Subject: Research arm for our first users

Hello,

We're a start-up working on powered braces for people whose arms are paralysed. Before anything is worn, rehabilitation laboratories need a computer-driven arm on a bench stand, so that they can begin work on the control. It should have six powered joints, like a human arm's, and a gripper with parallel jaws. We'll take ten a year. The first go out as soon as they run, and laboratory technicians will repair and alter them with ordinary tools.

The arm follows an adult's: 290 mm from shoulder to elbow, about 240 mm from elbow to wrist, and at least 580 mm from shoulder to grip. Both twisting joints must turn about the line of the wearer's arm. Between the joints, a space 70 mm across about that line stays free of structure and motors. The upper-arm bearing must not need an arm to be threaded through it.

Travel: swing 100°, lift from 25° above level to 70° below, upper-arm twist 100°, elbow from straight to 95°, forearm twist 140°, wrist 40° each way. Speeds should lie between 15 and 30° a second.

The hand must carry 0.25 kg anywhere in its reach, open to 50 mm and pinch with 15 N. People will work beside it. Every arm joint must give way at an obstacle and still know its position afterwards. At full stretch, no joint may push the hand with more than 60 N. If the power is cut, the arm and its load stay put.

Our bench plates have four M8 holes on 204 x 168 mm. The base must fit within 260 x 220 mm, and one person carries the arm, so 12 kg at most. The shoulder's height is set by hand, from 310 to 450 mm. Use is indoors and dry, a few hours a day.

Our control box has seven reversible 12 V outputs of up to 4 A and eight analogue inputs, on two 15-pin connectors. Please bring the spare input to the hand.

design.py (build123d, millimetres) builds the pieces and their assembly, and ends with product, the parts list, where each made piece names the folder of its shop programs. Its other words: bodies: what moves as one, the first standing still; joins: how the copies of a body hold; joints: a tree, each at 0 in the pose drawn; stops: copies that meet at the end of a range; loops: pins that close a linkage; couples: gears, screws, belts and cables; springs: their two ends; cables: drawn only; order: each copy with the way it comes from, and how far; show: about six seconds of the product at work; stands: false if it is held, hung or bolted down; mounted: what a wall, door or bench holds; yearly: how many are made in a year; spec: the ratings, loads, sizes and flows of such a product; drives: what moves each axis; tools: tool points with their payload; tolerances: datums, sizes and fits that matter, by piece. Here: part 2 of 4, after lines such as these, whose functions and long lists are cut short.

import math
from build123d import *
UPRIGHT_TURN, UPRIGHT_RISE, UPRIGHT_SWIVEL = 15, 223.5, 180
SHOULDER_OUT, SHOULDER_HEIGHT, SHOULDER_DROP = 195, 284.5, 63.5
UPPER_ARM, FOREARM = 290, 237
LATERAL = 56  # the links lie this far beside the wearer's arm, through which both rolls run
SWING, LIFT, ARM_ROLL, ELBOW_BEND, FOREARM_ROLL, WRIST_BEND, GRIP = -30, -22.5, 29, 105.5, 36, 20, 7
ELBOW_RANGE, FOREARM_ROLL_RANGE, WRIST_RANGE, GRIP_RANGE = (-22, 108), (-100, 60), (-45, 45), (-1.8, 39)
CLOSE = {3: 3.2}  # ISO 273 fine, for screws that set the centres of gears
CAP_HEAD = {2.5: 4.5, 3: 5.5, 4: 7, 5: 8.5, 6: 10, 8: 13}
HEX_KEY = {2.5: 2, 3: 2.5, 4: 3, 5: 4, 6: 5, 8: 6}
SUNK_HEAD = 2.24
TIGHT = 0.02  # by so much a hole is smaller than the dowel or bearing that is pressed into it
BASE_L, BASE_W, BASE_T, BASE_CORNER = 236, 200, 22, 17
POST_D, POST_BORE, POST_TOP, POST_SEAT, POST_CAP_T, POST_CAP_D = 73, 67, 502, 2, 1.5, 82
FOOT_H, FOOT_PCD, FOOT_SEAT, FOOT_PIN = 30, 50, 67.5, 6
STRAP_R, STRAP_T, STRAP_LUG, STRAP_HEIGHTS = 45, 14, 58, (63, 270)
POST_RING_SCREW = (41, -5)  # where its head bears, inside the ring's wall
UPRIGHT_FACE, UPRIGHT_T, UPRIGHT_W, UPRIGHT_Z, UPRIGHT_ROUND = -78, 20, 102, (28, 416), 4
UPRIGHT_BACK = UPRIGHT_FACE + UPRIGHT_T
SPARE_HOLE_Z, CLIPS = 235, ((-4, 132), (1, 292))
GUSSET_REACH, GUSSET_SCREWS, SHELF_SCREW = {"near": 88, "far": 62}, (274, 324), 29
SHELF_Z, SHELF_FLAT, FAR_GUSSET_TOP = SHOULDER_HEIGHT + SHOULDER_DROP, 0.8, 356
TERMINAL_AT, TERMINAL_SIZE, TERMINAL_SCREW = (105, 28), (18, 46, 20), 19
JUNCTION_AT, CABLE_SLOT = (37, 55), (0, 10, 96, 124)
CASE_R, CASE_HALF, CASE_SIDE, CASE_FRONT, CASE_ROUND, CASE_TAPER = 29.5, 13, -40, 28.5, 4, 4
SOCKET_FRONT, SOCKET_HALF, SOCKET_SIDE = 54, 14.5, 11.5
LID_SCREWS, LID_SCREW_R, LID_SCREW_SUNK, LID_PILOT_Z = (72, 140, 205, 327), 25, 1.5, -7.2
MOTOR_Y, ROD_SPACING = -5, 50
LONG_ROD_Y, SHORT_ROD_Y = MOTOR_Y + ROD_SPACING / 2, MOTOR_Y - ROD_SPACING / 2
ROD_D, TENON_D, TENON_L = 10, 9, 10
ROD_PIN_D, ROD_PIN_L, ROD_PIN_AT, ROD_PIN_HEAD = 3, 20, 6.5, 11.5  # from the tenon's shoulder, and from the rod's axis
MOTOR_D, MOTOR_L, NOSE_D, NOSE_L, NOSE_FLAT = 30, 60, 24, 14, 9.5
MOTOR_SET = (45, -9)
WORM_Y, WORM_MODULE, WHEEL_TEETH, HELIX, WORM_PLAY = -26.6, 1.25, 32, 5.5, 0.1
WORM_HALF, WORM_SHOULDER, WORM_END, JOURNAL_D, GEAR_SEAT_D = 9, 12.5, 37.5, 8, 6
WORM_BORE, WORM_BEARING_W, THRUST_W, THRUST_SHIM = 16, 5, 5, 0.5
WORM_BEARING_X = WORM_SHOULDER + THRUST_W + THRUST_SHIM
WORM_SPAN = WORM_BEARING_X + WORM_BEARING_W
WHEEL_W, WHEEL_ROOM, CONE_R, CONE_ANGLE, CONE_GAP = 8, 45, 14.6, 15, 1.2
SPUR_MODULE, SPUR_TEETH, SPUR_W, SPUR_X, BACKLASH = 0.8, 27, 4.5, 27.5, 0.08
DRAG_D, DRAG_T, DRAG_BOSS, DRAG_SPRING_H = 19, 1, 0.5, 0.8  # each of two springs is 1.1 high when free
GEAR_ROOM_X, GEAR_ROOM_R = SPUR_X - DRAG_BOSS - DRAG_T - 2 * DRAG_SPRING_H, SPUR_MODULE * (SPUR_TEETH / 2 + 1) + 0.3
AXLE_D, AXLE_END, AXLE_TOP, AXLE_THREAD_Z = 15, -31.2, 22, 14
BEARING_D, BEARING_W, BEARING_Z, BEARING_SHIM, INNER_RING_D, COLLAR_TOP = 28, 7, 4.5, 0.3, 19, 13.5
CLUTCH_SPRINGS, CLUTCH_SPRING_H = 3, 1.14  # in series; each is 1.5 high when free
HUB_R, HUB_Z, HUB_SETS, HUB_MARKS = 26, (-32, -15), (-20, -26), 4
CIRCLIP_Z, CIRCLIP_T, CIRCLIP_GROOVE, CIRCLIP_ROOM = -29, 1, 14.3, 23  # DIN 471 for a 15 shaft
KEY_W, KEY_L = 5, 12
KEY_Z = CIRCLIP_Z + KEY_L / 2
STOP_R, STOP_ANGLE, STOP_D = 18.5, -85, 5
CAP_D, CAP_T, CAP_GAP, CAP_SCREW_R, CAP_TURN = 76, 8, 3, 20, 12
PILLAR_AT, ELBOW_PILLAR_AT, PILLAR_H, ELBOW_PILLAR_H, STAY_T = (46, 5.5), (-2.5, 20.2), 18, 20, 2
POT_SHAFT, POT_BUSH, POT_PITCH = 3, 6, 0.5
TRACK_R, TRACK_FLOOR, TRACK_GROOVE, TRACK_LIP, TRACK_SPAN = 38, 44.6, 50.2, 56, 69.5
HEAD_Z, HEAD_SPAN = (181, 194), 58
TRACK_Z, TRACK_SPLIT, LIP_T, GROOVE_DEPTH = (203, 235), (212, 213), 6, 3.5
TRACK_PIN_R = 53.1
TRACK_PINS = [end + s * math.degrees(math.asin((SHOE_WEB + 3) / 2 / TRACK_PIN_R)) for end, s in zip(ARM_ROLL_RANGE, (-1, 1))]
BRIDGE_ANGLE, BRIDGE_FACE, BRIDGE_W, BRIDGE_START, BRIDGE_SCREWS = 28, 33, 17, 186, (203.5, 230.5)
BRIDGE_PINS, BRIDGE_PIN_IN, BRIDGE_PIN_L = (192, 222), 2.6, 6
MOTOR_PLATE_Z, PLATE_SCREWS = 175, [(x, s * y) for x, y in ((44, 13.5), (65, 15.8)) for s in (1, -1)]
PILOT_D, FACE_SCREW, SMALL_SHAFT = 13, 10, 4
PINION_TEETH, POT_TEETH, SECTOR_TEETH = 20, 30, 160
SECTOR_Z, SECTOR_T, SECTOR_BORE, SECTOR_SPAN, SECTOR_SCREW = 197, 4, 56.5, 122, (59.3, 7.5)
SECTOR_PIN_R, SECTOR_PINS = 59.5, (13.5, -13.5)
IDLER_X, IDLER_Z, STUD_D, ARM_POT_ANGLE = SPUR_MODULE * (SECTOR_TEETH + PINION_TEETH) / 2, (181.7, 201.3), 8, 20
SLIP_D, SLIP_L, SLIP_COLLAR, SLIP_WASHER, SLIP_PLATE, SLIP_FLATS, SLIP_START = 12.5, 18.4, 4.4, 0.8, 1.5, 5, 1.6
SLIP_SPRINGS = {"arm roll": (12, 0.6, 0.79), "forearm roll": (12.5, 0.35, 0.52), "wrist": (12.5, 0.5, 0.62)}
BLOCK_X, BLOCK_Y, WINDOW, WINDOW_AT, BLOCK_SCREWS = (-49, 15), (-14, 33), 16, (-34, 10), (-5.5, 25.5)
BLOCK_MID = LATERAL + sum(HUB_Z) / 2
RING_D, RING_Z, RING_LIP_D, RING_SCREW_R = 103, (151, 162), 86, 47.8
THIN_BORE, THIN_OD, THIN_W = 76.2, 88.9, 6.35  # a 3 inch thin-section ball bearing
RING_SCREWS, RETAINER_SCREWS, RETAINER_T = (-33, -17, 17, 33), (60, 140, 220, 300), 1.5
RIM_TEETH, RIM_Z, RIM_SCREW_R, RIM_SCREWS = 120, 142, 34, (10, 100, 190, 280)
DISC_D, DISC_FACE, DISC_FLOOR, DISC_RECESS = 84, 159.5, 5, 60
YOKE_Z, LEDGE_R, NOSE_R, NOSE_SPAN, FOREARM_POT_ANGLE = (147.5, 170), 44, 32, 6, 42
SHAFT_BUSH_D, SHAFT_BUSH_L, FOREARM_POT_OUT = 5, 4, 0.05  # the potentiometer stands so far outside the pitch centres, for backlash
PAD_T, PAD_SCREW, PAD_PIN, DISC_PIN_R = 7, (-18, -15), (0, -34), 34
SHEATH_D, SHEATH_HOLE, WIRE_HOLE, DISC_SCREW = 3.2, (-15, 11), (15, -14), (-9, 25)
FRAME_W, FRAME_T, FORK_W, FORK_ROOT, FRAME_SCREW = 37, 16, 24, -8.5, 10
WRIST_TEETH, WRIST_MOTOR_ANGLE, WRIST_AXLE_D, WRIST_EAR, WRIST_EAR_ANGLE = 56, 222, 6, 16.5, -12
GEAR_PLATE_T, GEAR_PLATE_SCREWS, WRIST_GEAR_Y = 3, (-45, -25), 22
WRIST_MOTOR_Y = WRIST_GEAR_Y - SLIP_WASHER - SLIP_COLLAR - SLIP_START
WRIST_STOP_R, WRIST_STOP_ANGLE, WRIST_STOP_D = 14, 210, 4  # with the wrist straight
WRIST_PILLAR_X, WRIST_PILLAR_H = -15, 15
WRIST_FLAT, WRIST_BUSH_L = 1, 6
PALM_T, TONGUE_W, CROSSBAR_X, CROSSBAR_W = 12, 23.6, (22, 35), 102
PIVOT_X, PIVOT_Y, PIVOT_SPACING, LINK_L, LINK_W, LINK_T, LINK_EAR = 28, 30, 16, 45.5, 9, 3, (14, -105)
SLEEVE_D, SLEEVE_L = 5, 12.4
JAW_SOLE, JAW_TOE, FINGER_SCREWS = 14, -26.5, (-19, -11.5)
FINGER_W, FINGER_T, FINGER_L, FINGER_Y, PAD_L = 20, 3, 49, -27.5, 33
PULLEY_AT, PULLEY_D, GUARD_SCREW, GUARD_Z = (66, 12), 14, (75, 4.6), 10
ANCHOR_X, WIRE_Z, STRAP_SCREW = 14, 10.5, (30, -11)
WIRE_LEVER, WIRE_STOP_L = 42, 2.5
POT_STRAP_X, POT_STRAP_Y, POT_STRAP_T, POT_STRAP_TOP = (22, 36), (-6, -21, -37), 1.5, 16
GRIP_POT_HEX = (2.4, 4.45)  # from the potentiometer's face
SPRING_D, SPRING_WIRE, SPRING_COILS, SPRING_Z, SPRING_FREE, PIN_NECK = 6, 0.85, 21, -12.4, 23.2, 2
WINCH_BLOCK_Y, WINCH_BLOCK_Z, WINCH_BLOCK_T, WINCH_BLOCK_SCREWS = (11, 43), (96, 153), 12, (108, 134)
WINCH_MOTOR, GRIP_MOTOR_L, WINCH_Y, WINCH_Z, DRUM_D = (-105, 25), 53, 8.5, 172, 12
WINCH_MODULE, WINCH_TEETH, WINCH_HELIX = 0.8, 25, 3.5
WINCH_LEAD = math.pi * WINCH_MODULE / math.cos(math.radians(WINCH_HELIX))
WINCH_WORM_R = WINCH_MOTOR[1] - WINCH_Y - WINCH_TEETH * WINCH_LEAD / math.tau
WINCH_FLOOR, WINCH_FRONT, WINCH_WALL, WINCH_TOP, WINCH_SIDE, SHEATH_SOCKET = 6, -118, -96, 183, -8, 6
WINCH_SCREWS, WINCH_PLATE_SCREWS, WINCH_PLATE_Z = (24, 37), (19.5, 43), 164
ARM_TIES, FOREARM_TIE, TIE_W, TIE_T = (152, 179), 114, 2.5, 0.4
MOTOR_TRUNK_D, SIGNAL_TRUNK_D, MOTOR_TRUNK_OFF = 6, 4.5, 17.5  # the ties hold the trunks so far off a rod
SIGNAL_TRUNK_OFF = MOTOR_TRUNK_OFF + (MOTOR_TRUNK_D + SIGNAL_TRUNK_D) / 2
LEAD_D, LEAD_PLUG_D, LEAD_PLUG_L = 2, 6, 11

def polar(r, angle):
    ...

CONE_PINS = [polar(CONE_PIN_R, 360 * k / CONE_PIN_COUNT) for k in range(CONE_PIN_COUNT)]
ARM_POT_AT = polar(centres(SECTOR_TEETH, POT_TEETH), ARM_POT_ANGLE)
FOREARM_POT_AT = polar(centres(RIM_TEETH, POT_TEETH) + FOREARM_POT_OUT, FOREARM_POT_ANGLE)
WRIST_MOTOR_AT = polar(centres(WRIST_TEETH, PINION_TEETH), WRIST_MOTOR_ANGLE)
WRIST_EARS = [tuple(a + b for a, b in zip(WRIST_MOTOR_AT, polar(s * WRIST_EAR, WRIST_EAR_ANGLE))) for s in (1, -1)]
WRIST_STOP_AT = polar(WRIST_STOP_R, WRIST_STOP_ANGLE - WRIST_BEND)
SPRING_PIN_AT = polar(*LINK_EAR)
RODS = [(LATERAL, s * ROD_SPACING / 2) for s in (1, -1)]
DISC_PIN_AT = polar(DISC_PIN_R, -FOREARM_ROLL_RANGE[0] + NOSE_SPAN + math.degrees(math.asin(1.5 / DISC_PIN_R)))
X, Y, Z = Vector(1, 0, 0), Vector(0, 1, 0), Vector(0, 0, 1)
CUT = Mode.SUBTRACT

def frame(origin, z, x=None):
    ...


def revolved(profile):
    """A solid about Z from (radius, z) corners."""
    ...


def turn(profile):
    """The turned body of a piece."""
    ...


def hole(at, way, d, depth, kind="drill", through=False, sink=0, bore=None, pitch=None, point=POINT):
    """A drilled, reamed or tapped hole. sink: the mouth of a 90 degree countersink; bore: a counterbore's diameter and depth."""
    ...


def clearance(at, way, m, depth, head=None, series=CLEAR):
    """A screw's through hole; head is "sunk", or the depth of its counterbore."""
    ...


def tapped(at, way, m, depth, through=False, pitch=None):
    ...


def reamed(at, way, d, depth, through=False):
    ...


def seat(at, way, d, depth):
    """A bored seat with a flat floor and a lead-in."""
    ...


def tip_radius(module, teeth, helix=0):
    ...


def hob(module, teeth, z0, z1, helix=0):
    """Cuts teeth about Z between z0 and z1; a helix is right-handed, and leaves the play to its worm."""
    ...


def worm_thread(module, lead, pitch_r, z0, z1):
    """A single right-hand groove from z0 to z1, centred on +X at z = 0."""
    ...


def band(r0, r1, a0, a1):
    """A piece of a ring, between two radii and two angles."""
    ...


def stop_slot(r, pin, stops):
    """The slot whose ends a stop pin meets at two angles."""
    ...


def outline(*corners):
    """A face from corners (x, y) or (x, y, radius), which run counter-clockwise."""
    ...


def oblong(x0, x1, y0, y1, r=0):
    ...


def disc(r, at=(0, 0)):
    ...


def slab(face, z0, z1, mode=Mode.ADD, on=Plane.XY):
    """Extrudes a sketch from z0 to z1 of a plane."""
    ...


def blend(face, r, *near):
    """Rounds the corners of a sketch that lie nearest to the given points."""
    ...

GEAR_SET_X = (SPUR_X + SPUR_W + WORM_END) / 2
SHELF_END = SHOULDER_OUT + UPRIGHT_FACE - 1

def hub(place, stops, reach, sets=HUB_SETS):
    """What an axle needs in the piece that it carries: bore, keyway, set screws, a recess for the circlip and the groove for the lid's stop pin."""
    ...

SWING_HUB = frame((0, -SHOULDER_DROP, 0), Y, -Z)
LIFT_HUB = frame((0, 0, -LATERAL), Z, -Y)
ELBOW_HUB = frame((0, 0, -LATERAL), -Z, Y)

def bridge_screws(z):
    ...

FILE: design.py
def make_roll_sector():
    """Two spokes carry the eye that leads the grip cable along the roll axis."""
    tip = tip_radius(SPUR_MODULE, SECTOR_TEETH)
    shape = band(SECTOR_BORE, tip + 1, -SECTOR_SPAN, SECTOR_SPAN) + disc(7)
    for s in (1, -1):
        shape = shape + Rot(0, 0, s * SECTOR_SPAN) * oblong(0, tip + 1, -2.3, 2.3)
    with BuildPart() as sector:
        slab(shape & disc(tip), 0, SECTOR_T)
        hob(SPUR_MODULE, SECTOR_TEETH, 0, SECTOR_T)
        reamed((0, 0, SECTOR_T), -Z, 8, SECTOR_T, True)
        for s in (1, -1):
            clearance((SECTOR_SCREW[0], s * SECTOR_SCREW[1], SECTOR_T), -Z, 3, SECTOR_T)
        for angle in SECTOR_PINS:
            reamed((*polar(SECTOR_PIN_R, angle), SECTOR_T), -Z, 3.01, SECTOR_T, True)
    return sector.part


def make_cable_eye():
    with BuildPart() as eye:
        turn([(3.2, 0), (3.7, 0), (4.03, 0.6), (4.03, SECTOR_T), (7, SECTOR_T), (7, SECTOR_T + 4), (6, SECTOR_T + 5), (3.5, SECTOR_T + 5), (2.5, SECTOR_T + 4), (2.5, 0.7)])
    return eye.part


def make_motor_plate():
    low, high = MOTOR_PLATE_Z, HEAD_Z[0]
    with BuildPart() as plate:
        slab(outline((40, -19.5, 4), (68, -19.5, 3), (79, -5, 4), (79, 5, 4), (68, 18.8, 1), (40, 19.5, 4)) - disc(7.5, ARM_POT_AT), low, high)
        reamed((LATERAL, 0, low), Z, PILOT_D, high - low, True)
        reamed((IDLER_X, 0, high), -Z, STUD_D, high - low, True)
        for s in (1, -1):
            clearance((LATERAL, s * FACE_SCREW, high), -Z, 2.5, high - low, "sunk")
        for p in PLATE_SCREWS:
            clearance((*p, high), -Z, 3, high - low, series=CLOSE)
    return plate.part


SLIP_STACK = SLIP_COLLAR + SPUR_W + 2 * SLIP_WASHER


def make_slip_hub():
    """Its lock nut sets the slip: 360 N gives 0.75 N m at the arm roll's pinion, 140 N 0.3 at the forearm roll's and 270 N 0.56 at the wrist's."""
    r, step = SLIP_D / 2, SLIP_STACK - 0.5
    with BuildPart() as part:
        turn([(0, 0), (r - 0.3, 0), (r, 0.3), (r, SLIP_COLLAR), (3.98, SLIP_COLLAR), (3.98, step - 0.1), (3.88, step), (3, step), (3, SLIP_L - 0.6), (2.4, SLIP_L), (0, SLIP_L)])
        for side in (1, -1):
            slab(oblong(-r, r, *sorted((side * SLIP_FLATS / 2, side * r))), step, SLIP_L, CUT)
        reamed((0, 0, 0), Z, SMALL_SHAFT, 8.2)
        tapped((0, r, SLIP_COLLAR / 2), -Y, 3, r - 1.3, True)
    return part.part


def make_slip_plate():
    """Keyed on the hub's flats, so that a slipping pinion can't turn the springs and the nut."""
    with BuildPart() as plate:
        slab(disc(SLIP_D / 2) - (disc(3.1) & oblong(-4, 4, -SLIP_FLATS / 2 - 0.08, SLIP_FLATS / 2 + 0.08)), 0, SLIP_PLATE)
    return plate.part


STUD_GROOVE = IDLER_Z[1] + 0.1


def make_idler_stud():
    """Pressed into the motor plate; its groove takes a DIN 6799 clip."""
    r, tight, low, top = STUD_D / 2 - 0.015, STUD_D / 2 + 0.02, MOTOR_PLATE_Z + 0.2, STUD_GROOVE + 2.1
    with BuildPart() as stud:
        turn([(0, low), (tight - 0.3, low), (tight, low + 0.5), (tight, HEAD_Z[0]), (6, HEAD_Z[0]), (6, IDLER_Z[0] - 0.1), (r, IDLER_Z[0] - 0.1),
              (r, STUD_GROOVE), (3, STUD_GROOVE), (3, STUD_GROOVE + 0.75), (r, STUD_GROOVE + 0.75), (r, top - 0.3), (r - 0.3, top), (0, top)])
    return stud.part


def plain_gear(bore, width):
    r, tip = bore / 2, tip_radius(SPUR_MODULE, PINION_TEETH)
    with BuildPart() as gear:
        turn([(r + 0.3, 0), (tip, 0), (tip, width), (r + 0.3, width), (r, width - 0.3), (r, 0.3)])
        hob(SPUR_MODULE, PINION_TEETH, 0, width)
    return gear.part


def make_slip_pinion():
    return plain_gear(8, SPUR_W)


def make_idler():
    return plain_gear(STUD_D, IDLER_Z[1] - IDLER_Z[0])


def make_slip_washer():
    with BuildPart() as washer:
        slab(disc(SLIP_D / 2) - disc(4.1), 0, SLIP_WASHER)
    return washer.part


def make_window_block():
    """Joins the carriage to the elbow axle; X runs along the upper arm."""
    (x0, x1), (y0, y1), (wx, wy) = BLOCK_X, BLOCK_Y, WINDOW_AT
    low, high = -LATERAL - HUB_Z[1], -LATERAL - HUB_Z[0]
    with BuildPart() as block:
        slab(outline((x0, y0, 2), (x1, y0, 14), (x1, y1, 4), (x0, y1, 2)), low, high)
        fillet(block.edges().group_by(Axis.Z)[-1], 1.5)
        slab(oblong(wx - WINDOW / 2, wx + WINDOW / 2, wy - WINDOW / 2, wy + WINDOW / 2, 2.1), low, high, CUT)
        hub(ELBOW_HUB, [STOP_ANGLE + 90 - a for a in ELBOW_RANGE], -y0, HUB_SETS[:1])
        for y in BLOCK_SCREWS:
            tapped((x0, y, -BLOCK_MID), X, 4, 11.5)
    return block.part


# ==== Forearm roll ====
def make_forearm_yoke():
    """Takes the rods, and carries the ring, its motor and its potentiometer; the nose is the end stop."""
    low, high = YOKE_Z
    plan = outline((30, -31), (52, -36, 8), (67, -34, 10), (70, 0, 20), (67, 34, 10), (52, 37, 4), (47.5, 49, 5), (36, 44, 4), (30, 31))
    with BuildPart() as yoke:
        slab(plan - disc(RING_D / 2 + 0.05), low, high)
        slab((plan - disc(LEDGE_R)) + band(NOSE_R, LEDGE_R + 1, -NOSE_SPAN, NOSE_SPAN), RING_Z[1], high)
        seat((LATERAL, 0, high), -Z, PILOT_D, high - low)
        tapped((*FOREARM_POT_AT, high), -Z, POT_BUSH, 5, pitch=POT_PITCH)
        reamed((*FOREARM_POT_AT, low), Z, SHAFT_BUSH_D, high - low, True)  # its bush carries the potentiometer's shaft beside the pinion
        for x, y in RODS:
            reamed((x, y, low), Z, TENON_D, TENON_L + 0.6)
            hole((68, y, low + ROD_PIN_AT), -X, ROD_PIN_D, 24, through=True)
        for s in (1, -1):
            clearance((LATERAL, s * FACE_SCREW, low), Z, 2.5, high - low, 6.5)
        for angle in RING_SCREWS:
            clearance((*polar(RING_SCREW_R, angle), high), -Z, 3, high - RING_Z[1], 3.2, CLOSE)
    return yoke.part


def make_forearm_ring():
    (low, high), r, s = RING_Z, RING_D / 2, THIN_OD / 2
    with BuildPart() as ring:
        turn([(s + 0.3, low), (r - 0.5, low), (r, low + 0.5), (r, high - 0.5), (r - 0.5, high), (RING_LIP_D / 2, high), (RING_LIP_D / 2, low + THIN_W), (s, low + THIN_W), (s, low + 0.3)])
        slab(disc(7.2, (LATERAL, 0)), low, high, CUT)  # room for the slip clutch
        slab(Rot(0, 0, 176) * oblong(r - 0.9, r + 1, -12, 12), low, high, CUT)
        for angle in RING_SCREWS:
            tapped((*polar(RING_SCREW_R, angle), high), -Z, 3, 8)
        for angle in RETAINER_SCREWS:
            tapped((*polar(RING_SCREW_R, angle), low), Z, 2.5, 5.5)
    return ring.part


def make_retainer():
    with BuildPart() as retainer:
        slab(disc(RING_D / 2 - 0.8) - disc(RING_LIP_D / 2) - disc(7.2, (LATERAL, 0)), 0, RETAINER_T)
        for angle in RETAINER_SCREWS:
            clearance((*polar(RING_SCREW_R, angle), RETAINER_T), -Z, 2.5, RETAINER_T)
    return retainer.part


def make_roll_gear():
    tip, low, r = tip_radius(SPUR_MODULE, RIM_TEETH), RING_Z[0], DISC_RECESS / 2 - 0.02
    with BuildPart() as gear:
        turn([(r - 3, RIM_Z), (tip, RIM_Z), (tip, RIM_Z + SPUR_W), (40, RIM_Z + SPUR_W), (40, low), (r, low), (r, low + 1.7), (r - 0.3, low + 2), (r - 3, low + 2)])
        hob(SPUR_MODULE, RIM_TEETH, RIM_Z, RIM_Z + SPUR_W)
        for angle in RIM_SCREWS:
            clearance((*polar(RIM_SCREW_R, angle), RIM_Z), Z, 3, low - RIM_Z, "sunk")
    return gear.part


def make_wrist_disc():
    low, stop, floor, r, room = RING_Z[0] + 0.2, RING_Z[0] + THIN_W, DISC_FACE - DISC_FLOOR, THIN_BORE / 2, DISC_RECESS / 2
    with BuildPart() as part:
        turn([(0, floor), (room, floor), (room, low + 0.3), (room + 0.3, low), (r - 0.4, low), (r, low + 0.4), (r, stop), (40, stop), (40, stop + 0.5), (DISC_D / 2, stop + 0.5), (DISC_D / 2, DISC_FACE), (0, DISC_FACE)])
        for angle in RIM_SCREWS:
            tapped((*polar(RIM_SCREW_R, angle), DISC_FACE), -Z, 3, DISC_FACE - low, True)
        for s in (1, -1):
            clearance((0, s * FRAME_SCREW, DISC_FACE), -Z, 4, DISC_FLOOR)
        hole((*SHEATH_HOLE, DISC_FACE), -Z, 6, DISC_FLOOR, through=True, sink=7)
        hole((*WIRE_HOLE, DISC_FACE), -Z, 10, DISC_FLOOR, through=True)
        tapped((*PAD_SCREW, DISC_FACE), -Z, 4, DISC_FLOOR, True)
        tapped((*DISC_SCREW, DISC_FACE), -Z, 2.5, DISC_FLOOR, True)
        for p in (PAD_PIN, DISC_PIN_AT):
            reamed((*p, DISC_FACE), -Z, 3 - TIGHT, DISC_FACE - low, True)
    return part.part


def make_stop_pad():
    """Its rear edge meets the yoke's nose at one end of the forearm roll."""
    edge, side = -FOREARM_ROLL_RANGE[1] - NOSE_SPAN, -FRAME_W / 2 - 0.6
    plan = outline((-45, -6), (-45, -50), polar(55, edge), polar(side / math.sin(math.radians(edge)), edge), (-FRAME_T / 2 - 0.6, side, 1.6), (-FRAME_T / 2 - 0.6, -6))
    with BuildPart() as pad:
        slab(plan & disc(DISC_D / 2 - 0.5), 0, PAD_T)
        clearance((*PAD_SCREW, PAD_T), -Z, 4, PAD_T, "sunk")
        reamed((*PAD_PIN, PAD_T), -Z, 3.02, PAD_T, True)
    return pad.part


# ==== Wrist ====
SIDE = Plane((0, 0, 0), x_dir=X, z_dir=-Y)  # sketches seen along the wrist axle


def make_wrist_frame():
    root, half, t = DISC_FACE - FOREARM, FRAME_W / 2, FRAME_T / 2
    with BuildPart() as part:
        slab(oblong(root, 0, -t, t) + disc(t), -half, half, on=SIDE)
        slab(outline((FORK_ROOT, -FORK_W / 2, 1.6), (t + 1, -FORK_W / 2), (t + 1, FORK_W / 2), (FORK_ROOT, FORK_W / 2, 1.6)), -t, t, CUT)
        slab(oblong(root + 16, FORK_ROOT - 4, 8.5 - half, half - 8.5, 4), -t, t - 3, CUT)  # pocket in the back
        reamed((0, half, 0), -Y, 9, FRAME_W, True)
        for s in (1, -1):
            tapped((root, s * FRAME_SCREW, 0), X, 4, 10)
        for x in GEAR_PLATE_SCREWS:
            tapped((x, half, 1), -Y, 3, 8.5, True)
        tapped((WRIST_PILLAR_X, -half, 0), Y, 3, 6.5)
        for p in ((-46, 1), (-53, 6)):
            hole((*p, t), -Z, 2, 3, through=True)
    return part.part


def make_gear_plate():
    """Carries the wrist motor, and stops the wrist at the ends of its slot; it is drawn flat, as seen along the axle."""
    plan = outline((-54, 8), (-52, -14, 20), (-38, -33, 20), (-12, -35, 12), (1.5, -22, 5), (1.5, -9, 3), (-8, -7, 2.1), (-8, 8))
    boss = Pos(*WRIST_MOTOR_AT) * Rot(0, 0, WRIST_EAR_ANGLE) * oblong(-WRIST_EAR - 3.5, WRIST_EAR + 3.5, -8, 8, 3)
    thick = FRAME_W / 2 + GEAR_PLATE_T - WRIST_MOTOR_Y
    with BuildPart() as plate:
        slab(plan, 0, GEAR_PLATE_T)
        slab(boss & plan, GEAR_PLATE_T, thick)
        slab(stop_slot(WRIST_STOP_R, WRIST_STOP_D, [WRIST_STOP_ANGLE - a for a in WRIST_RANGE]), 0, thick, CUT)
        seat((*WRIST_MOTOR_AT, thick), -Z, PILOT_D, thick)
        for p, depth in [((x, 1), GEAR_PLATE_T) for x in GEAR_PLATE_SCREWS] + [(p, thick) for p in WRIST_EARS]:
            clearance((*p, 0), Z, 3, depth, "sunk")
    return plate.part


def make_wrist_sector():
    with BuildPart() as sector:
        slab(disc(tip_radius(SPUR_MODULE, WRIST_TEETH)) - outline((30, 17), (12, 9, 1), (5, -8, 1), (13, -26), (30, -26)), 0, SECTOR_T)
        hob(SPUR_MODULE, WRIST_TEETH, 0, SECTOR_T)
        reamed((*WRIST_STOP_AT, SECTOR_T), -Z, WRIST_STOP_D - TIGHT, SECTOR_T, True)
        reamed((0, 0, SECTOR_T), -Z, 8, SECTOR_T, True)
    return sector.part


WRIST_AXLE_END = -FRAME_W / 2 - WRIST_PILLAR_H + 2.5


def make_wrist_axle():
    r, stop, top = WRIST_AXLE_D / 2 - 0.015, FRAME_W / 2 + 0.1, WRIST_GEAR_Y + SECTOR_T
    with BuildPart() as axle:
        turn([(0, WRIST_AXLE_END), (r - 0.4, WRIST_AXLE_END), (r, WRIST_AXLE_END + 0.4), (r, stop), (5, stop), (5, WRIST_GEAR_Y), (4.02, WRIST_GEAR_Y), (4.02, top - 0.4), (3.7, top), (0, top)])
        slab(oblong(-r, r, -r - 1, WRIST_FLAT - r), -7, 1, CUT)  # flat for the palm's set screw
        reamed((0, 0, WRIST_AXLE_END), Z, POT_SHAFT, 12.5)
    return axle.part


# ==== Gripper ====
def make_palm():
    (x0, x1), tongue, wide, t = CROSSBAR_X, TONGUE_W / 2, CROSSBAR_W / 2, PALM_T / 2
    half = [(-t, tongue), (x0, tongue, 2.1), (x0, wide, 1), (x1, wide, 1), (x1, 20, 2.1), (58, 14, 3), (62, 16, 3), (70, 16, 4), (78.5, 8, 2)]
    with BuildPart() as palm:
        slab(outline(*((x, -y, *r) for x, y, *r in half), *half[::-1]), -t, t)
        slab(oblong(-t - 1, 0, -t - 1, t + 1) - disc(t), -tongue, tongue, CUT, SIDE)
        reamed((0, tongue, 0), -Y, WRIST_AXLE_D, TONGUE_W, True)
        tapped((0, -3, t), -Z, 4, t - 1.5, True)
        tapped((ANCHOR_X, 0, t), -Z, 4, PALM_T, True)
        tapped((*STRAP_SCREW, t), -Z, 3, PALM_T, True)
        for s in (1, -1):
            for y in (PIVOT_Y, PIVOT_Y + PIVOT_SPACING):
                reamed((PIVOT_X, s * y, t), -Z, SLEEVE_D, PALM_T, True)
            reamed((PULLEY_AT[0], s * PULLEY_AT[1], t), -Z, 3 - TIGHT, PALM_T, True)
            tapped((GUARD_SCREW[0], s * GUARD_SCREW[1], t), -Z, 3, PALM_T, True)
        for p in ((26, 17), (30.5, 17), (35, 17.5)):
            hole((*p, t), -Z, 1.6, 4)
    return palm.part


def link(shape, pins=(), holes=()):
    with BuildPart() as part:
        slab(shape, 0, LINK_T)
        for x in (0, LINK_L):
            hole((x, 0, LINK_T), -Z, 3.1, LINK_T, through=True)
        for p in pins:
            reamed((*p, LINK_T), -Z, 3 - TIGHT, LINK_T, True)
        for p in holes:
            hole((*p, LINK_T), -Z, 1.6, LINK_T, through=True)
    return part.part


def make_link():
    return link(oblong(-5, LINK_L + 5, -LINK_W / 2, LINK_W / 2, 1.5))


def make_wire_link():
    """The inner front link."""
    with BuildPart() as part:
        add(make_link())
        hole((WIRE_LEVER, -LINK_W / 2, LINK_T / 2), Y, 1.2, LINK_W, through=True, sink=2)  # the pull wire goes through to the stop that is crimped on it
    return part.part


def make_spring_link():
    """The inner rear link."""
    w, (reach, angle) = LINK_W / 2, LINK_EAR
    ear = Rot(0, 0, angle) * outline((0, -4), (reach + 4, -4, 3), (reach + 4, 4, 3), (0, 4))
    shape = blend(outline((-14, -w, 2), (LINK_L + 5, -w, 1.5), (LINK_L + 5, w, 1.5), (-14, w, 2)) + ear, 1, (-5, -w), (3, -w))
    return link(shape, [SPRING_PIN_AT], [(-11, s * 1.8) for s in (1, -1)])


def make_pivot_sleeve():
    r = SLEEVE_D / 2 - 0.02
    with BuildPart() as sleeve:
        turn([(1.55, 0), (r - 0.2, 0), (r, 0.2), (r, SLEEVE_L - 0.2), (r - 0.2, SLEEVE_L), (1.55, SLEEVE_L)])
    return sleeve.part


def make_jaw():
    """Its origin is the inner pivot."""
    t, out = PALM_T / 2, PIVOT_SPACING + 6
    with BuildPart() as jaw:
        slab(outline((-5, -5.5), (6, -5.5, 2.1), (6, JAW_TOE), (JAW_SOLE, JAW_TOE), (JAW_SOLE, out), (-5, out)), -t, t)
        for y in (0, PIVOT_SPACING):
            reamed((0, y, t), -Z, SLEEVE_D, PALM_T, True)
        for y in FINGER_SCREWS:
            tapped((JAW_SOLE, y, 0), -X, 3, JAW_SOLE - 6, True)
    return jaw.part


def finger_tip(start):
    end, w = JAW_SOLE + FINGER_L, FINGER_W / 2
    return outline((start, -w), (end - 4, -w, 3), (end, -w + 5, 5), (end, w - 5, 5), (end - 4, w, 3), (start, w))


def make_finger():
    w = FINGER_W / 2
    with BuildPart() as finger:
        slab(finger_tip(JAW_SOLE), -FINGER_Y - FINGER_T, -FINGER_Y, on=SIDE)
        slab(oblong(JAW_SOLE, JAW_SOLE + FINGER_T, FINGER_Y, -7), -w, w)
        for y in FINGER_SCREWS:
            clearance((JAW_SOLE + FINGER_T, y, 0), -X, 3, FINGER_T)
    return finger.part


def make_finger_pad():
    with BuildPart() as pad:
        slab(finger_tip(JAW_SOLE + FINGER_L - PAD_L), 0, 1)
    return pad.part


def make_pulley():
    r = PULLEY_D / 2
    with BuildPart() as pulley:
        turn([(1.53, 0), (r, 0), (r, 1), (r - 1.2, 1), (r - 1.2, 2.6), (r, 2.6), (r, 3.6), (1.53, 3.6)])
    return pulley.part


def make_pulley_guard():
    """The fan-shaped plate that keeps the wire on its pulley."""
    with BuildPart() as guard:
        slab(outline((79, 1), (79, 8, 3), (70.5, 23, 1.5), (61, 17, 14), (58, 6.5, 1.5), (74, 1, 3)), 0, 1.5)
        hole((*PULLEY_AT, 1.5), -Z, 3.1, 1.5, through=True)
        clearance((*GUARD_SCREW, 1.5), -Z, 3, 1.5)
    return guard.part


def make_sheath_anchor():
    t = PALM_T / 2
    with BuildPart() as anchor:
        turn([(0, t - 9), (1.5, t - 9), (2, t - 8.5), (2, t - 1.6), (1.5, t - 1.6), (1.5, t), (9, t), (9, t + 1.2), (8.2, t + 2), (4, t + 2), (4, t + 7), (3.2, t + 7.8), (0, t + 7.8)])
        hole((-4, 0, WIRE_Z), X, SHEATH_D + 0.2, SHEATH_SOCKET)
        hole((4, 0, WIRE_Z), -X, 2.4, 8 - SHEATH_SOCKET, through=True)
    return anchor.part


def make_pot_strap():
    """Bent twice; it holds the grip potentiometer over a pivot screw, and is tightened once the shaft has centred it."""
    (x0, x1), (foot, riser, end), low, t = POT_STRAP_X, POT_STRAP_Y, PALM_T / 2, POT_STRAP_T
    with BuildPart() as strap:
        side = outline((foot, low), (foot, low + t), (riser + t, low + t, t), (riser + t, POT_STRAP_TOP, 2 * t), (end, POT_STRAP_TOP), (end, POT_STRAP_TOP - t), (riser, POT_STRAP_TOP - t, t), (riser, low, 2 * t))
        slab(side, x0, x1, on=Plane.YZ)
        slab(oblong(x0, x1, end, foot, 4), low, POT_STRAP_TOP, Mode.INTERSECT)
        clearance((*STRAP_SCREW, low + t), -Z, 3, t)
        hole((STRAP_SCREW[0], STRAP_SCREW[1] - 5, low + t), -Z, 2, t, through=True)
        tapped((PIVOT_X, -PIVOT_Y, POT_STRAP_TOP), -Z, POT_BUSH, t, True, POT_PITCH)
    return strap.part


# ==== Grip actuator ====
def make_winch_block():
    with BuildPart() as block:
        slab(oblong(*WINCH_BLOCK_Y, *WINCH_BLOCK_Z), UPRIGHT_FACE - WINCH_BLOCK_T, UPRIGHT_FACE, on=Plane.YZ)
        for z in WINCH_BLOCK_SCREWS:
            tapped((UPRIGHT_FACE, sum(WINCH_BLOCK_Y) / 2, z), -X, 4, 8.5)
        for y in WINCH_SCREWS:
            tapped((UPRIGHT_FACE - WINCH_BLOCK_T / 2, y, WINCH_BLOCK_Z[1]), -Z, 4, 8)
    return block.part


DRUM_X = WINCH_WALL - 2.7


def make_winch_head():
    low, floor, (y0, y1), (mx, my) = WINCH_BLOCK_Z[1], WINCH_BLOCK_Z[1] + WINCH_FLOOR, WINCH_BLOCK_Y, WINCH_MOTOR
    wall = outline((DRUM_X - 3, WINCH_SIDE), (WINCH_WALL + 7, WINCH_SIDE), (WINCH_WALL + 7, 16), (WINCH_WALL, 16), (WINCH_WALL, 0, 2.1), (DRUM_X - 3, 0))
    with BuildPart() as head:
        slab(oblong(WINCH_FRONT, UPRIGHT_FACE, y0, y1 + 4), low, floor)
        slab(wall, low, WINCH_TOP)
        slab(oblong(WINCH_FRONT, WINCH_FRONT + 5, 16, y1 + 4), floor, WINCH_PLATE_Z + 3)
        reamed((mx, my, floor), -Z, PILOT_D, WINCH_FLOOR, True)
        for s in (1, -1):
            clearance((mx, my + s * FACE_SCREW, floor), -Z, 2.5, WINCH_FLOOR, "sunk")
        for y in WINCH_SCREWS:
            clearance((UPRIGHT_FACE - WINCH_BLOCK_T / 2, y, floor), -Z, 4, WINCH_FLOOR)
        for y in WINCH_PLATE_SCREWS:
            tapped((WINCH_FRONT, y, WINCH_PLATE_Z), X, 2.5, 5, True)
        tapped((WINCH_WALL + 7, WINCH_Y, WINCH_Z), -X, 4, 7, True)
        hole((DRUM_X, WINCH_SIDE, WINCH_Z + DRUM_D / 2 + 0.5), Y, SHEATH_D + 0.2, SHEATH_SOCKET)
        hole((DRUM_X, -2, WINCH_Z + DRUM_D / 2 + 0.5), Y, 2, 2, through=True)
    return head.part


def make_winch_plate():
    r = WINCH_TOP - WINCH_Z
    with BuildPart() as plate:
        slab(oblong(WINCH_Y, WINCH_BLOCK_Y[1] + 11, WINCH_Z - r, WINCH_TOP) + disc(r, (WINCH_Y, WINCH_Z)), 0, 3)
        reamed((WINCH_Y, WINCH_Z, 3), -Z, 5, 3, True)
        for y in WINCH_PLATE_SCREWS:
            clearance((y, WINCH_PLATE_Z, 3), -Z, 2.5, 3)
    return plate.part


def make_winch_worm():
    r, tip, top = SMALL_SHAFT / 2, WINCH_WORM_R + WINCH_MODULE, 8.5
    with BuildPart() as worm:
        turn([(r + 0.3, -12.5), (4.3, -12.5), (4.3, -7), (tip, -5.5), (tip, top - 1.5), (4.3, top), (r + 0.3, top), (r, top - 0.3), (r, -12.2)])
        worm_thread(WINCH_MODULE, WINCH_LEAD, WINCH_WORM_R, -7, top)
        tapped((0, 4.3, -10), -Y, 3, 3, True)
    return worm.part


def make_winch_wheel():  # worm wheel and wire drum in one
    tip, front, back, r = tip_radius(WINCH_MODULE, WINCH_TEETH, WINCH_HELIX), WINCH_FRONT - WINCH_MOTOR[0] + 0.15, WINCH_WALL - WINCH_MOTOR[0] - 0.15, 2.5
    with BuildPart() as wheel:
        turn([(r + 0.3, front), (4, front), (4, -3), (tip, -3), (tip, 3), (7.5, 3), (7.5, 4), (DRUM_D / 2, 4), (DRUM_D / 2, back - 1), (7.5, back - 1), (7.5, back), (r + 0.3, back), (r, back - 0.3), (r, front + 0.3)])
        hob(WINCH_MODULE, WINCH_TEETH, -3, 3, WINCH_HELIX)
        hole((0, DRUM_D / 2, DRUM_X - WINCH_MOTOR[0]), -Y, 1.6, 2.5)  # takes the wire's nipple
    return wheel.part


# ==== Bought parts ====
def hexagon(flats):
    return outline(*(polar(flats / math.sqrt(3), 60 * k) for k in range(6)))


def screw(standard, m, length):
    r, c = m / 2, 0.12 * m
    tip = [(0, -length), (r - c, -length), (r, c - length)]
    head, key, top = {"ISO4762": ([(r, 0), (CAP_HEAD[m] / 2, 0), (CAP_HEAD[m] / 2, 0.9 * m), (CAP_HEAD[m] / 2 - 0.1 * m, m)], HEX_KEY[m], m),
                      "ISO7380": ([(r, 0), (0.95 * m, 0), (0.95 * m, 0.08 * m), (0.86 * m, 0.23 * m), (0.66 * m, 0.43 * m), (0.39 * m, 0.55 * m)], 0.62 * m, 0.55 * m),
                      "ISO10642": ([(r, r - SUNK_HEAD * r), (SUNK_HEAD * r, 0)], 0.62 * m, 0), "ISO4026": ([(r, 0)], m / 2, 0)}[standard]
    with BuildPart() as part:
        add(revolved([*tip, *head, (0, top)]))
        slab(hexagon(key), top - (0.55 if standard == "ISO4762" else 0.4) * m, top, CUT)
    return part.part


def nut(m, flats, height):
    with BuildPart() as part:
        slab(hexagon(flats) - disc(m / 2), 0, height)
        add(revolved([(0, 0), (flats / 2, 0), (flats * 0.7, flats * 0.14), (flats * 0.7, height - flats * 0.14), (flats / 2, height), (0, height)]), mode=Mode.INTERSECT)
    return part.part


def lock_nut():
    """ISO 10511, M3, with its nylon insert."""
    with BuildPart() as part:
        add(nut(3, 5.5, 2.4))
        add(revolved([(1.5, 2.4), (2.6, 2.4), (2.6, 3.6), (2.2, 4), (1.5, 4)]))
    return part.part

def tube(bore, outside, length):
    return revolved([(bore / 2, 0), (outside / 2, 0), (outside / 2, length), (bore / 2, length)])


def dowel(d, length):
    c = d / 10
    return revolved([(0, 0), (d / 2 - c, 0), (d / 2, c), (d / 2, length - c), (d / 2 - c, length), (0, length)])


def necked_pin(length, neck=PIN_NECK):
    """A grooved pin whose neck, so far from its end, takes a spring's hook."""
    return revolved([(0, 0), (1.2, 0), (1.5, 0.3), (1.5, neck - 0.5), (1, neck - 0.5), (1, neck + 0.5), (1.5, neck + 0.5), (1.5, length - 0.3), (1.2, length), (0, length)])


def inner_ring(bore, outside, width):
    return tube(bore, bore + 0.32 * (outside - bore), width)


def outer_ring(bore, outside, width):
    r0, r1 = (bore + 0.34 * (outside - bore)) / 2, (bore + 0.67 * (outside - bore)) / 2
    return revolved([(r0, 0.3), (r1, 0.3), (r1, 0), (outside / 2, 0), (outside / 2, width), (r1, width), (r1, width - 0.3), (r0, width - 0.3)])


def thrust_race():
    """The housing washer of a thrust ball bearing, with the balls in their cage; the shaft washer lies below z = 1.5."""
    r0, r1 = JOURNAL_D / 2 + 0.1, WORM_BORE / 2
    return revolved([(r0 + 0.6, 1.5), (r1 - 0.7, 1.5), (r1 - 0.7, THRUST_W - 1.5), (r1, THRUST_W - 1.5), (r1, THRUST_W), (r0, THRUST_W), (r0, THRUST_W - 1.5), (r0 + 0.6, THRUST_W - 1.5)])


def spring_pin(d, length):
    """ISO 8752, as it sits in its hole."""
    r, c = d / 2, d / 8
    with BuildPart() as pin:
        add(revolved([(0.6 * r, 0), (r - c / 2, 0), (r, c), (r, length - c), (r - c / 2, length), (0.6 * r, length)]))
        slab(oblong(0, d, -0.05 * d, 0.05 * d), 0, length, CUT)
    return pin.part


def circlip():
    r = CIRCLIP_GROOVE / 2
    with BuildPart() as clip:
        slab(disc(r + 1.7, (0.5, 0)) + band(r + 0.5, r + 3.6, 156, 204) - disc(r) - oblong(-2 * r, 0, -0.9, 0.9), 0, CIRCLIP_T)
        for s in (1, -1):
            slab(disc(0.85, polar(r + 1.9, 180 + s * 14)), 0, CIRCLIP_T, CUT)
    return clip.part


def e_clip():
    with BuildPart() as clip:
        slab(disc(6) - disc(3) - oblong(0, 7, -2.6, 2.6), 0, 0.7)
    return clip.part


def disc_spring(bore, outside, t, height):
    """As it sits, under its preload."""
    r0, r1 = bore / 2, outside / 2
    return revolved([(r1, 0), (r1, t), (r1 - 0.6, t), (r0 + 0.6, height), (r0, height), (r0, height - t), (r0 + 0.6, height - t), (r1 - 0.6, 0)])


def gearmotor(d, length, seams, nose_d, nose_l, shaft_d, screws=(), m=2.5):
    """Case of a permanent-magnet motor with a planetary head: mounting face at z = 0, can toward -Z."""
    r, side = d / 2, []
    for z in seams:
        side += [(r, -z + 0.4), (r - 0.4, -z), (r, -z - 0.4)]
    with BuildPart() as case:
        add(revolved([(0, -6), (shaft_d / 2 + 0.05, -6), (shaft_d / 2 + 0.05, nose_l), (nose_d / 2 - 0.51, nose_l), (nose_d / 2 - 0.01, nose_l - 0.5), (nose_d / 2 - 0.01, 0), (r - 0.5, 0), (r, -0.5), *side, (r, 1.5 - length), (r - 1.5, -length), (0, -length)]))
        if nose_l == NOSE_L:
            for s in (1, -1):
                slab(oblong(-r, r, *sorted((s * NOSE_FLAT, s * r))), 3, nose_l, CUT)
        for x, y in screws:
            if math.hypot(x, y) > r:
                slab(Rot(0, 0, math.degrees(math.atan2(y, x))) * oblong(r - 3, math.hypot(x, y) + 3.5, -3.5, 3.5, 3), -5, 0)
            slab(disc(m / 2, (x, y)), -5, 0, CUT)
    return case.part


def wire_bush():
    return revolved([(4, -DISC_FLOOR), (5.03, -DISC_FLOOR), (5.03, 0), (6, 0), (6, 1), (4.6, 1), (4, 0.4)])


def terminal_cap():
    """Sits over the rear bearing boss of the grip motor."""
    return revolved([(0, -8), (8, -8), (8, -5), (13, -5), (13, 0), (0, 0)])


def motor_shaft(d, length, flat):
    with BuildPart() as shaft:
        add(revolved([(0, -5.9), (d / 2 - 0.005, -5.9), (d / 2 - 0.005, length - 0.4), (d / 2 - 0.4, length), (0, length)]))
        slab(oblong(-d, d, d / 2 - 0.5, d), length - flat, length, CUT)
    return shaft.part


def pot(d, length, bush, neck=0):
    """Case of a potentiometer: mounting face at z = 0, bush M6 x 0.5 toward +Z, can toward -Z."""
    r, s = d / 2, POT_SHAFT / 2 + 0.06
    back = [(r - 0.8, -length), (r - 3, -length), (r - 3, 1 - length), (r - 4.5, 1 - length), (r - 4.5, -length), (3.5, -length), (3.5, 1 - length), (2.5, 1 - length), (2.5, -length), (0, -length)] if d > 22 else [(r - 0.8, -length), (0, -length)]
    return revolved([(0, -4), (2.6, -4), (2.6, -2.5), (s, -2.5), (s, bush), (POT_BUSH / 2, bush), (POT_BUSH / 2, 0), *([(4, 0), (4, -neck)] if neck else []), (r, -neck), (r, 0.8 - length), *back])


def pot_shaft(length):
    r = POT_SHAFT / 2 - 0.015
    return revolved([(0, -3.9), (2.5, -3.9), (2.5, -2.6), (r, -2.6), (r, length - 0.3), (r - 0.3, length), (0, length)])


def grip_pot_shaft():
    """Its hexagon end slides in the socket of a pivot screw, 0.5 off the floor, so it turns with the link and doesn't push on it."""
    with BuildPart() as shaft:
        add(pot_shaft(GRIP_POT_HEX[0]))
        slab(hexagon(HEX_KEY[3] - 0.04), *GRIP_POT_HEX)
    return shaft.part


def pillar(height):
    with BuildPart() as part:
        slab(hexagon(5), 0, height)
        slab(disc(1.5), -4, 0)
        slab(disc(1.5), height - 6, height, CUT)
    return part.part


def shoulder_screw(length):
    """ISO 7379 pattern, shoulder 5, thread M4; the shoulder's end is z = 0."""
    with BuildPart() as part:
        add(revolved([(0, -5.5), (1.6, -5.5), (2, -5.1), (2, 0), (2.48, 0), (2.48, length), (4, length), (4, length + 3), (3.5, length + 3.5), (0, length + 3.5)]))
        slab(hexagon(3), length + 1.3, length + 3.5, CUT)
    return part.part


def key():
    with BuildPart() as part:
        slab(oblong(-KEY_W / 2, KEY_W / 2, KEY_Z - KEY_L / 2, KEY_Z + KEY_L / 2, 2.49), AXLE_D / 2 - 3, AXLE_D / 2 + 2, on=Plane.YZ)
    return part.part


def cable_clip():
    with BuildPart() as clip:
        slab(disc(5.2, (9, 5.2)) + oblong(-4, 9, 0, 1.6) - disc(4, (9, 5.2)), -4.5, 4.5, on=Plane.XZ)
        slab(disc(1.7), 0, 1.6, CUT)
    return clip.part


def lacing():
    """Tied round a rod, crossed, and tied round both trunks."""
    eye = lambda r: oblong(MOTOR_TRUNK_OFF, SIGNAL_TRUNK_OFF, -r, r) + disc(r, (MOTOR_TRUNK_OFF, 0)) + disc(r, (SIGNAL_TRUNK_OFF, 0))
    with BuildPart() as tie:
        slab(disc(ROD_D / 2 + TIE_T) + oblong(0, MOTOR_TRUNK_OFF, -TIE_T, TIE_T) + eye(MOTOR_TRUNK_D / 2 + TIE_T) - disc(ROD_D / 2) - eye(MOTOR_TRUNK_D / 2), -TIE_W / 2, TIE_W / 2)
    return tie.part


def lead_plug():
    """A small plug in its socket; a lead goes in at either end."""
    r, s, mid = LEAD_PLUG_D / 2, LEAD_D / 2, LEAD_PLUG_L / 2
    half = [(0, 3), (s, 3), (s, 0), (r - 1.2, 0), (r, 2), (r, mid - 0.3)]
    return revolved([*half, (r - 0.3, mid), *((x, LEAD_PLUG_L - z) for x, z in half[::-1])])


def terminal_block():
    w, length, h = TERMINAL_SIZE
    with BuildPart() as block:
        slab(oblong(-w / 2, w / 2, -length / 2, length / 2, 2), 0, 4)
        slab(oblong(-w / 2, w / 2, 7.5 - length / 2, length / 2 - 7.5, 2), 4, h)
        for s in (1, -1):
            slab(disc(1.7, (0, s * TERMINAL_SCREW)), 0, 4, CUT)
    return block.part


def plug(length, width, height):
    """A hooded multi-pin plug lying on the bench; its cable leaves toward +X."""
    with BuildPart() as hood:
        slab(outline((0, -width / 2), (length * 0.6, -width / 2, 4), (length, -9, 2), (length, 9, 2), (length * 0.6, width / 2, 4), (0, width / 2)), 0, height)
        fillet(hood.edges().filter_by(Plane.XY).filter_by(lambda e: e.center().X > 1), 1.5)
        slab(outline((-width / 2 + 5, 4, 2), (width / 2 - 5, 4, 2), (width / 2 - 3.5, height - 4, 2), (3.5 - width / 2, height - 4, 2)), -6, 0, on=Plane.YZ)
        slab(oblong(7 - width / 2, width / 2 - 7, 5, height - 5, 1), -6, -1, CUT, Plane.YZ)
        slab(disc(height / 2 - 1.5, (0, height / 2)), length, length + 6, on=Plane.YZ)
    return hood.part


AXIAL = frame((0, 0, 0), X, -Z)
STAND = Rot(0, 0, UPRIGHT_TURN)
SWING_AT = STAND * Pos(-SHOULDER_OUT, MOTOR_Y, SHOULDER_HEIGHT)
SHOULDER = SWING_AT * Rot(0, 0, SWING) * frame((0, 0, 0), -Y, -X)
ARM = SHOULDER * Rot(0, 0, LIFT)
TRACK = ARM * Pos(0, MOTOR_Y, 0) * AXIAL
SLIDER = TRACK * Rot(0, 0, ARM_ROLL)
ELBOW = ARM * Pos(UPPER_ARM, MOTOR_Y, 0) * Rot(ARM_ROLL, 0, 0)
FORE = ELBOW * Rot(0, 0, ELBOW_BEND)
RING = FORE * Pos(0, -MOTOR_Y, 0) * AXIAL
DISC = RING * Rot(0, 0, FOREARM_ROLL)
WRIST = FORE * Pos(FOREARM, -MOTOR_Y, 0) * Rot(FOREARM_ROLL, 0, 0)
HAND = WRIST * Rot(0, WRIST_BEND, 0)
FLIP = Rot(180, 0, 0)
# Each worm drive: its joint, its case and the body that has it, its axle and the body that has that.
DRIVES = [("swing", SWING_AT * Pos(0, 0, SHOULDER_DROP) * FLIP, "upright", SHOULDER * SWING_HUB, "shoulder"),
          ("lift", ARM * Pos(0, 0, -LATERAL), "upper arm", SHOULDER * LIFT_HUB, "shoulder"),
          ("elbow", FORE * Pos(0, 0, -LATERAL) * FLIP, "forearm", ELBOW * ELBOW_HUB, "elbow block")]
HANDS = (("right", 1), ("left", -1))
places = {}


def place(name, body, *locations):
    places.setdefault(name, []).extend((body, p) for p in locations)


def copies(name, piece):
    return [p * piece for _, p in places[name]]


def in_series(name, body, foot, count, height):
    """Disc springs face to face, the first with its rim on foot."""
    place(name, body, *(foot * (Pos(0, 0, (k + 1) * height) * FLIP if k % 2 else Pos(0, 0, k * height)) for k in range(count)))


def meshed(turned, teeth, toward, mate):
    """How far a gear that lies in the direction toward must be turned to mesh with one of teeth."""
    return toward + 180 + 180 / mate - (turned - toward) * teeth / mate


def pivot(side, k):
    return HAND * Pos(PIVOT_X, side * (PIVOT_Y + k * PIVOT_SPACING), 0) * Rot(0, 0, side * GRIP)


# ---- Stand ----
place("Base", "stand", Pos())
place("Post", "stand", Pos(0, 0, BASE_T - POST_SEAT))
place("Post foot", "stand", Pos(0, 0, BASE_T - POST_SEAT))
place("Foot pin", "stand", frame((0.3 - POST_D / 2, 0, BASE_T - POST_SEAT + FOOT_H / 2), X))
place("Post cap", "stand", Pos(0, 0, POST_TOP - POST_CAP_T))
POST_RING = Pos(0, 0, STRAP_HEIGHTS[0] - STRAP_T) * Rot(0, 0, 90)
place("Post ring", "stand", POST_RING)
place("Post ring screw", "stand", POST_RING * frame((*POST_RING_SCREW, 0), -Y))
place("Foot screw", "stand", *(Pos(p.position + Z * 8) * FLIP for p in PolarLocations(FOOT_PCD / 2, 4, 45)))
place("Upright", "upright", STAND)
for z in STRAP_HEIGHTS:
    place("Strap", "upright", STAND * Pos(0, 0, z))
    place("Strap screw", "upright", STAND * frame((UPRIGHT_FACE + 8.5, 0, z), -X))
    place("Clamp screw", "upright", STAND * frame((STRAP_LUG - 6, -9, z), -Y))
for name, y in (("Near gusset", -ROD_SPACING / 2), ("Far gusset", ROD_SPACING / 2)):
    place(name, "upright", STAND * Pos(UPRIGHT_FACE, y, 0))
    place("Gusset screw", "upright", *(STAND * frame((UPRIGHT_BACK - 7, y, z), X) for z in GUSSET_SCREWS))
place("Shelf screw", "upright", STAND * Pos(UPRIGHT_FACE - SHELF_SCREW, -ROD_SPACING / 2, SHELF_Z + ROD_D / 2 - SHELF_FLAT))
place("Shelf pin", "upright", STAND * Pos(UPRIGHT_FACE - SHELF_SCREW, ROD_SPACING / 2, FAR_GUSSET_TOP - 0.3) * FLIP)
for y, z in CLIPS:
    place("Cable clip", "upright", STAND * frame((UPRIGHT_FACE, y, z), -X, Y))
    place("Clip screw", "upright", STAND * frame((UPRIGHT_FACE - 1.6, y, z), -X))
for body, block in (("stand", Pos(*TERMINAL_AT, BASE_T)), ("upright", STAND * frame((UPRIGHT_BACK, *JUNCTION_AT), X, Y))):
    place("Terminal block", body, block)
    place("Terminal screw", body, *(block * Pos(0, s * TERMINAL_SCREW, 4) for s in (1, -1)))
MOTOR_PLUG, SIGNAL_PLUG = Pos(-199, -121, 0) * Rot(0, 0, -22), Pos(-44, -160, 0) * Rot(0, 0, 158)
place("Motor plug", "stand", MOTOR_PLUG)
place("Signal plug", "stand", SIGNAL_PLUG)

# ---- The three worm drives ----
for (joint, case, fixed, axle, moving), link_name, end in zip(DRIVES, ("shoulder", "arm", "forearm"), (SHELF_END, HEAD_Z[0], YOKE_Z[0])):
    worm, motor = case * frame((0, WORM_Y, 0), X, -Y), case * frame((SOCKET_FRONT, MOTOR_Y, 0), -X, Y)
    place("Worm case", fixed, case)
    place("Worm lid", fixed, case)
    place("Lid screw", fixed, *(case * Pos(*polar(LID_SCREW_R, a), LID_SCREW_SUNK - CASE_HALF) * FLIP for a in LID_SCREWS))
    place("Stop pin", fixed, case * Pos(*polar(STOP_R, STOP_ANGLE), HUB_Z[1] - 2.5))
    place("Worm plug", fixed, case * frame((-CASE_R, WORM_Y, 0), X, -Y))
    for ring, body, worm_body in (("outer", fixed, fixed), ("inner", moving, joint + " worm")):
        place(f"Hub bearing {ring}", body, case * Pos(0, 0, -BEARING_Z - BEARING_W))
        place(f"Nut bearing {ring}", body, case * Pos(0, 0, BEARING_Z))
        place(f"Worm bearing {ring}", worm_body, worm * Pos(0, 0, WORM_BEARING_X), worm * Pos(0, 0, -WORM_SPAN))
        place(f"Thrust bearing {ring}", worm_body, worm * Pos(0, 0, WORM_SHOULDER), worm * FLIP * Pos(0, 0, WORM_SHOULDER))
    place("Thrust shim", fixed, worm * Pos(0, 0, WORM_BEARING_X - THRUST_SHIM), worm * Pos(0, 0, -WORM_BEARING_X))
    place("Bearing shim", fixed, case * Pos(0, 0, BEARING_Z + BEARING_W))
    in_series("Drag spring", fixed, worm * Pos(0, 0, GEAR_ROOM_X), 2, DRAG_SPRING_H)
    place("Drag washer", fixed, worm * Pos(0, 0, GEAR_ROOM_X + 2 * DRAG_SPRING_H))
    place("Worm", joint + " worm", worm)
    place("Joint motor", fixed, motor)
    place("Joint motor shaft", joint + " motor", motor)
    place("Motor set screw", fixed, *(case * frame((*MOTOR_SET, s * (NOSE_FLAT + 5)), s * Z) for s in (1, -1)))
    for body, y in ((joint + " worm", WORM_Y), (joint + " motor", MOTOR_Y)):
        place("Spur gear", body, case * frame((SPUR_X, y, 0), X, -Y))
        place("Gear set screw", body, case * Pos(GEAR_SET_X, y, 0.5 - GEAR_SEAT_D / 2 - 4) * FLIP)
    for name in ("Axle", "Pressure plate", "Thrust collar", "Hub spacer", "Key"):
        place(name, moving, axle)
    place("Worm wheel", moving, case * Rot(0, 0, 180 / WHEEL_TEETH - 90))
    place("Cone pin", moving, *(axle * Pos(*p, -WHEEL_W / 2) for p in CONE_PINS))
    in_series("Clutch spring", moving, axle * Pos(0, 0, COLLAR_TOP), CLUTCH_SPRINGS, CLUTCH_SPRING_H)
    place("Clutch nut", moving, axle * Pos(0, 0, COLLAR_TOP + CLUTCH_SPRINGS * CLUTCH_SPRING_H))
    place("Circlip", moving, axle * Pos(0, 0, CIRCLIP_Z - CIRCLIP_T))
    for name, x, y in ((f"Long {link_name} rod", CASE_FRONT, LONG_ROD_Y), (f"Short {link_name} rod", SOCKET_FRONT, SHORT_ROD_Y)):
        place(name, fixed, case * frame((0, y, 0), X, -Y))
        place("Rod pin", fixed, case * Pos(x - ROD_PIN_AT, y, ROD_PIN_HEAD) * FLIP)
    if joint == "elbow":
        foot, height, names = case * Pos(*ELBOW_PILLAR_AT, -CASE_HALF), ELBOW_PILLAR_H, ("Elbow pillar", "Elbow stay", "Elbow pot", "Elbow pot shaft")
        top = -CASE_HALF - height
        place("Block set screw", moving, axle * frame((-AXLE_D / 2 - 6, 0, HUB_SETS[0]), -X))
    else:
        foot, height, names = case * Pos(*PILLAR_AT, -SOCKET_HALF), PILLAR_H, ("Shoulder pillar", "Shoulder stay", "Flat pot", "Flat pot shaft")
        top = -SOCKET_HALF - height
        place("Hub set screw", moving, *(axle * frame((-AXLE_D / 2 - 12, 0, z), -X) for z in HUB_SETS))
        cap = axle * Rot(0, 0, CAP_TURN) * Pos(0, 0, HUB_Z[0] - CAP_GAP) * FLIP
        place("Cap", moving, cap)
        place("Cap screw", moving, *(cap * Pos(s * CAP_SCREW_R, 0, CAP_T) for s in (1, -1)))
    place(names[0], fixed, foot * FLIP)
    place("Stay screw", fixed, foot * FLIP * Pos(0, 0, height + STAY_T))
    for name, body in zip(names[1:], (fixed, fixed, moving)):
        place(name, body, case * Pos(0, 0, top - STAY_T))
place("Shoulder bracket", "shoulder", SHOULDER)


def slip_drive(joint, foot, turned):
    """A pinion pinched between two washers on a motor's shaft; foot is where the hub begins."""
    body, pinion = joint + " motor", foot * Pos(0, 0, SLIP_COLLAR + SLIP_WASHER)
    place("Slip hub", body, foot)
    place("Slip set screw", body, foot * frame((0, SMALL_SHAFT / 2 - 0.5 + 4, SLIP_COLLAR / 2), Y))
    place("Slip washer", body, foot * Pos(0, 0, SLIP_COLLAR), pinion * Pos(0, 0, SPUR_W))
    place("Slip pinion", body, pinion * Rot(0, 0, turned))
    place("Slip plate", body, foot * Pos(0, 0, SLIP_STACK))
    in_series(joint.capitalize() + " slip spring", body, foot * Pos(0, 0, SLIP_STACK + SLIP_PLATE), 3, SLIP_SPRINGS[joint][2])
    place("Slip nut", body, foot * Pos(0, 0, SLIP_STACK + SLIP_PLATE + 3 * SLIP_SPRINGS[joint][2]))


# ---- Upper-arm roll ----
for name in ("Track head", "Track cheek", "Motor plate"):
    place(name, "upper arm", TRACK)
for s in (1, -1):
    place("Bridge", "upper arm", TRACK * Rot(0, 0, s * BRIDGE_ANGLE))
    place("Face screw", "upper arm", TRACK * Pos(LATERAL, s * FACE_SCREW, HEAD_Z[0]))
    place("Bridge pin", "upper arm", *(TRACK * Rot(0, 0, s * BRIDGE_ANGLE) * frame((TRACK_R - BRIDGE_PIN_IN, 0, z), X) for z in BRIDGE_PINS))
    place("Head pin", "upper arm", TRACK * frame((LATERAL, s * 32.7, HEAD_Z[0] + ROD_PIN_AT), -s * Y))
    place("Sector screw", "elbow block", SLIDER * Pos(SECTOR_SCREW[0], s * SECTOR_SCREW[1], SECTOR_Z) * FLIP)
place("Track pin", "upper arm", *(TRACK * Pos(*polar(TRACK_PIN_R, angle), TRACK_Z[0] + 1) for angle in TRACK_PINS))
place("Bridge cap screw", "upper arm", *(TRACK * p * frame((BRIDGE_FACE + 2.4, 0, 0), -X) for p in bridge_screws(BRIDGE_SCREWS[0])))
place("Bridge sunk screw", "upper arm", *(TRACK * p * frame((BRIDGE_FACE, 0, 0), -X) for p in bridge_screws(BRIDGE_SCREWS[1])))
place("Plate screw", "upper arm", *(TRACK * Pos(*p, MOTOR_PLATE_Z) * FLIP for p in PLATE_SCREWS))
place("Arm roll motor", "upper arm", TRACK * Pos(LATERAL, 0, MOTOR_PLATE_Z))
place("Arm roll motor shaft", "arm roll motor", TRACK * Pos(LATERAL, 0, MOTOR_PLATE_Z))
IDLER_TURN = meshed(ARM_ROLL, SECTOR_TEETH, 0, PINION_TEETH)
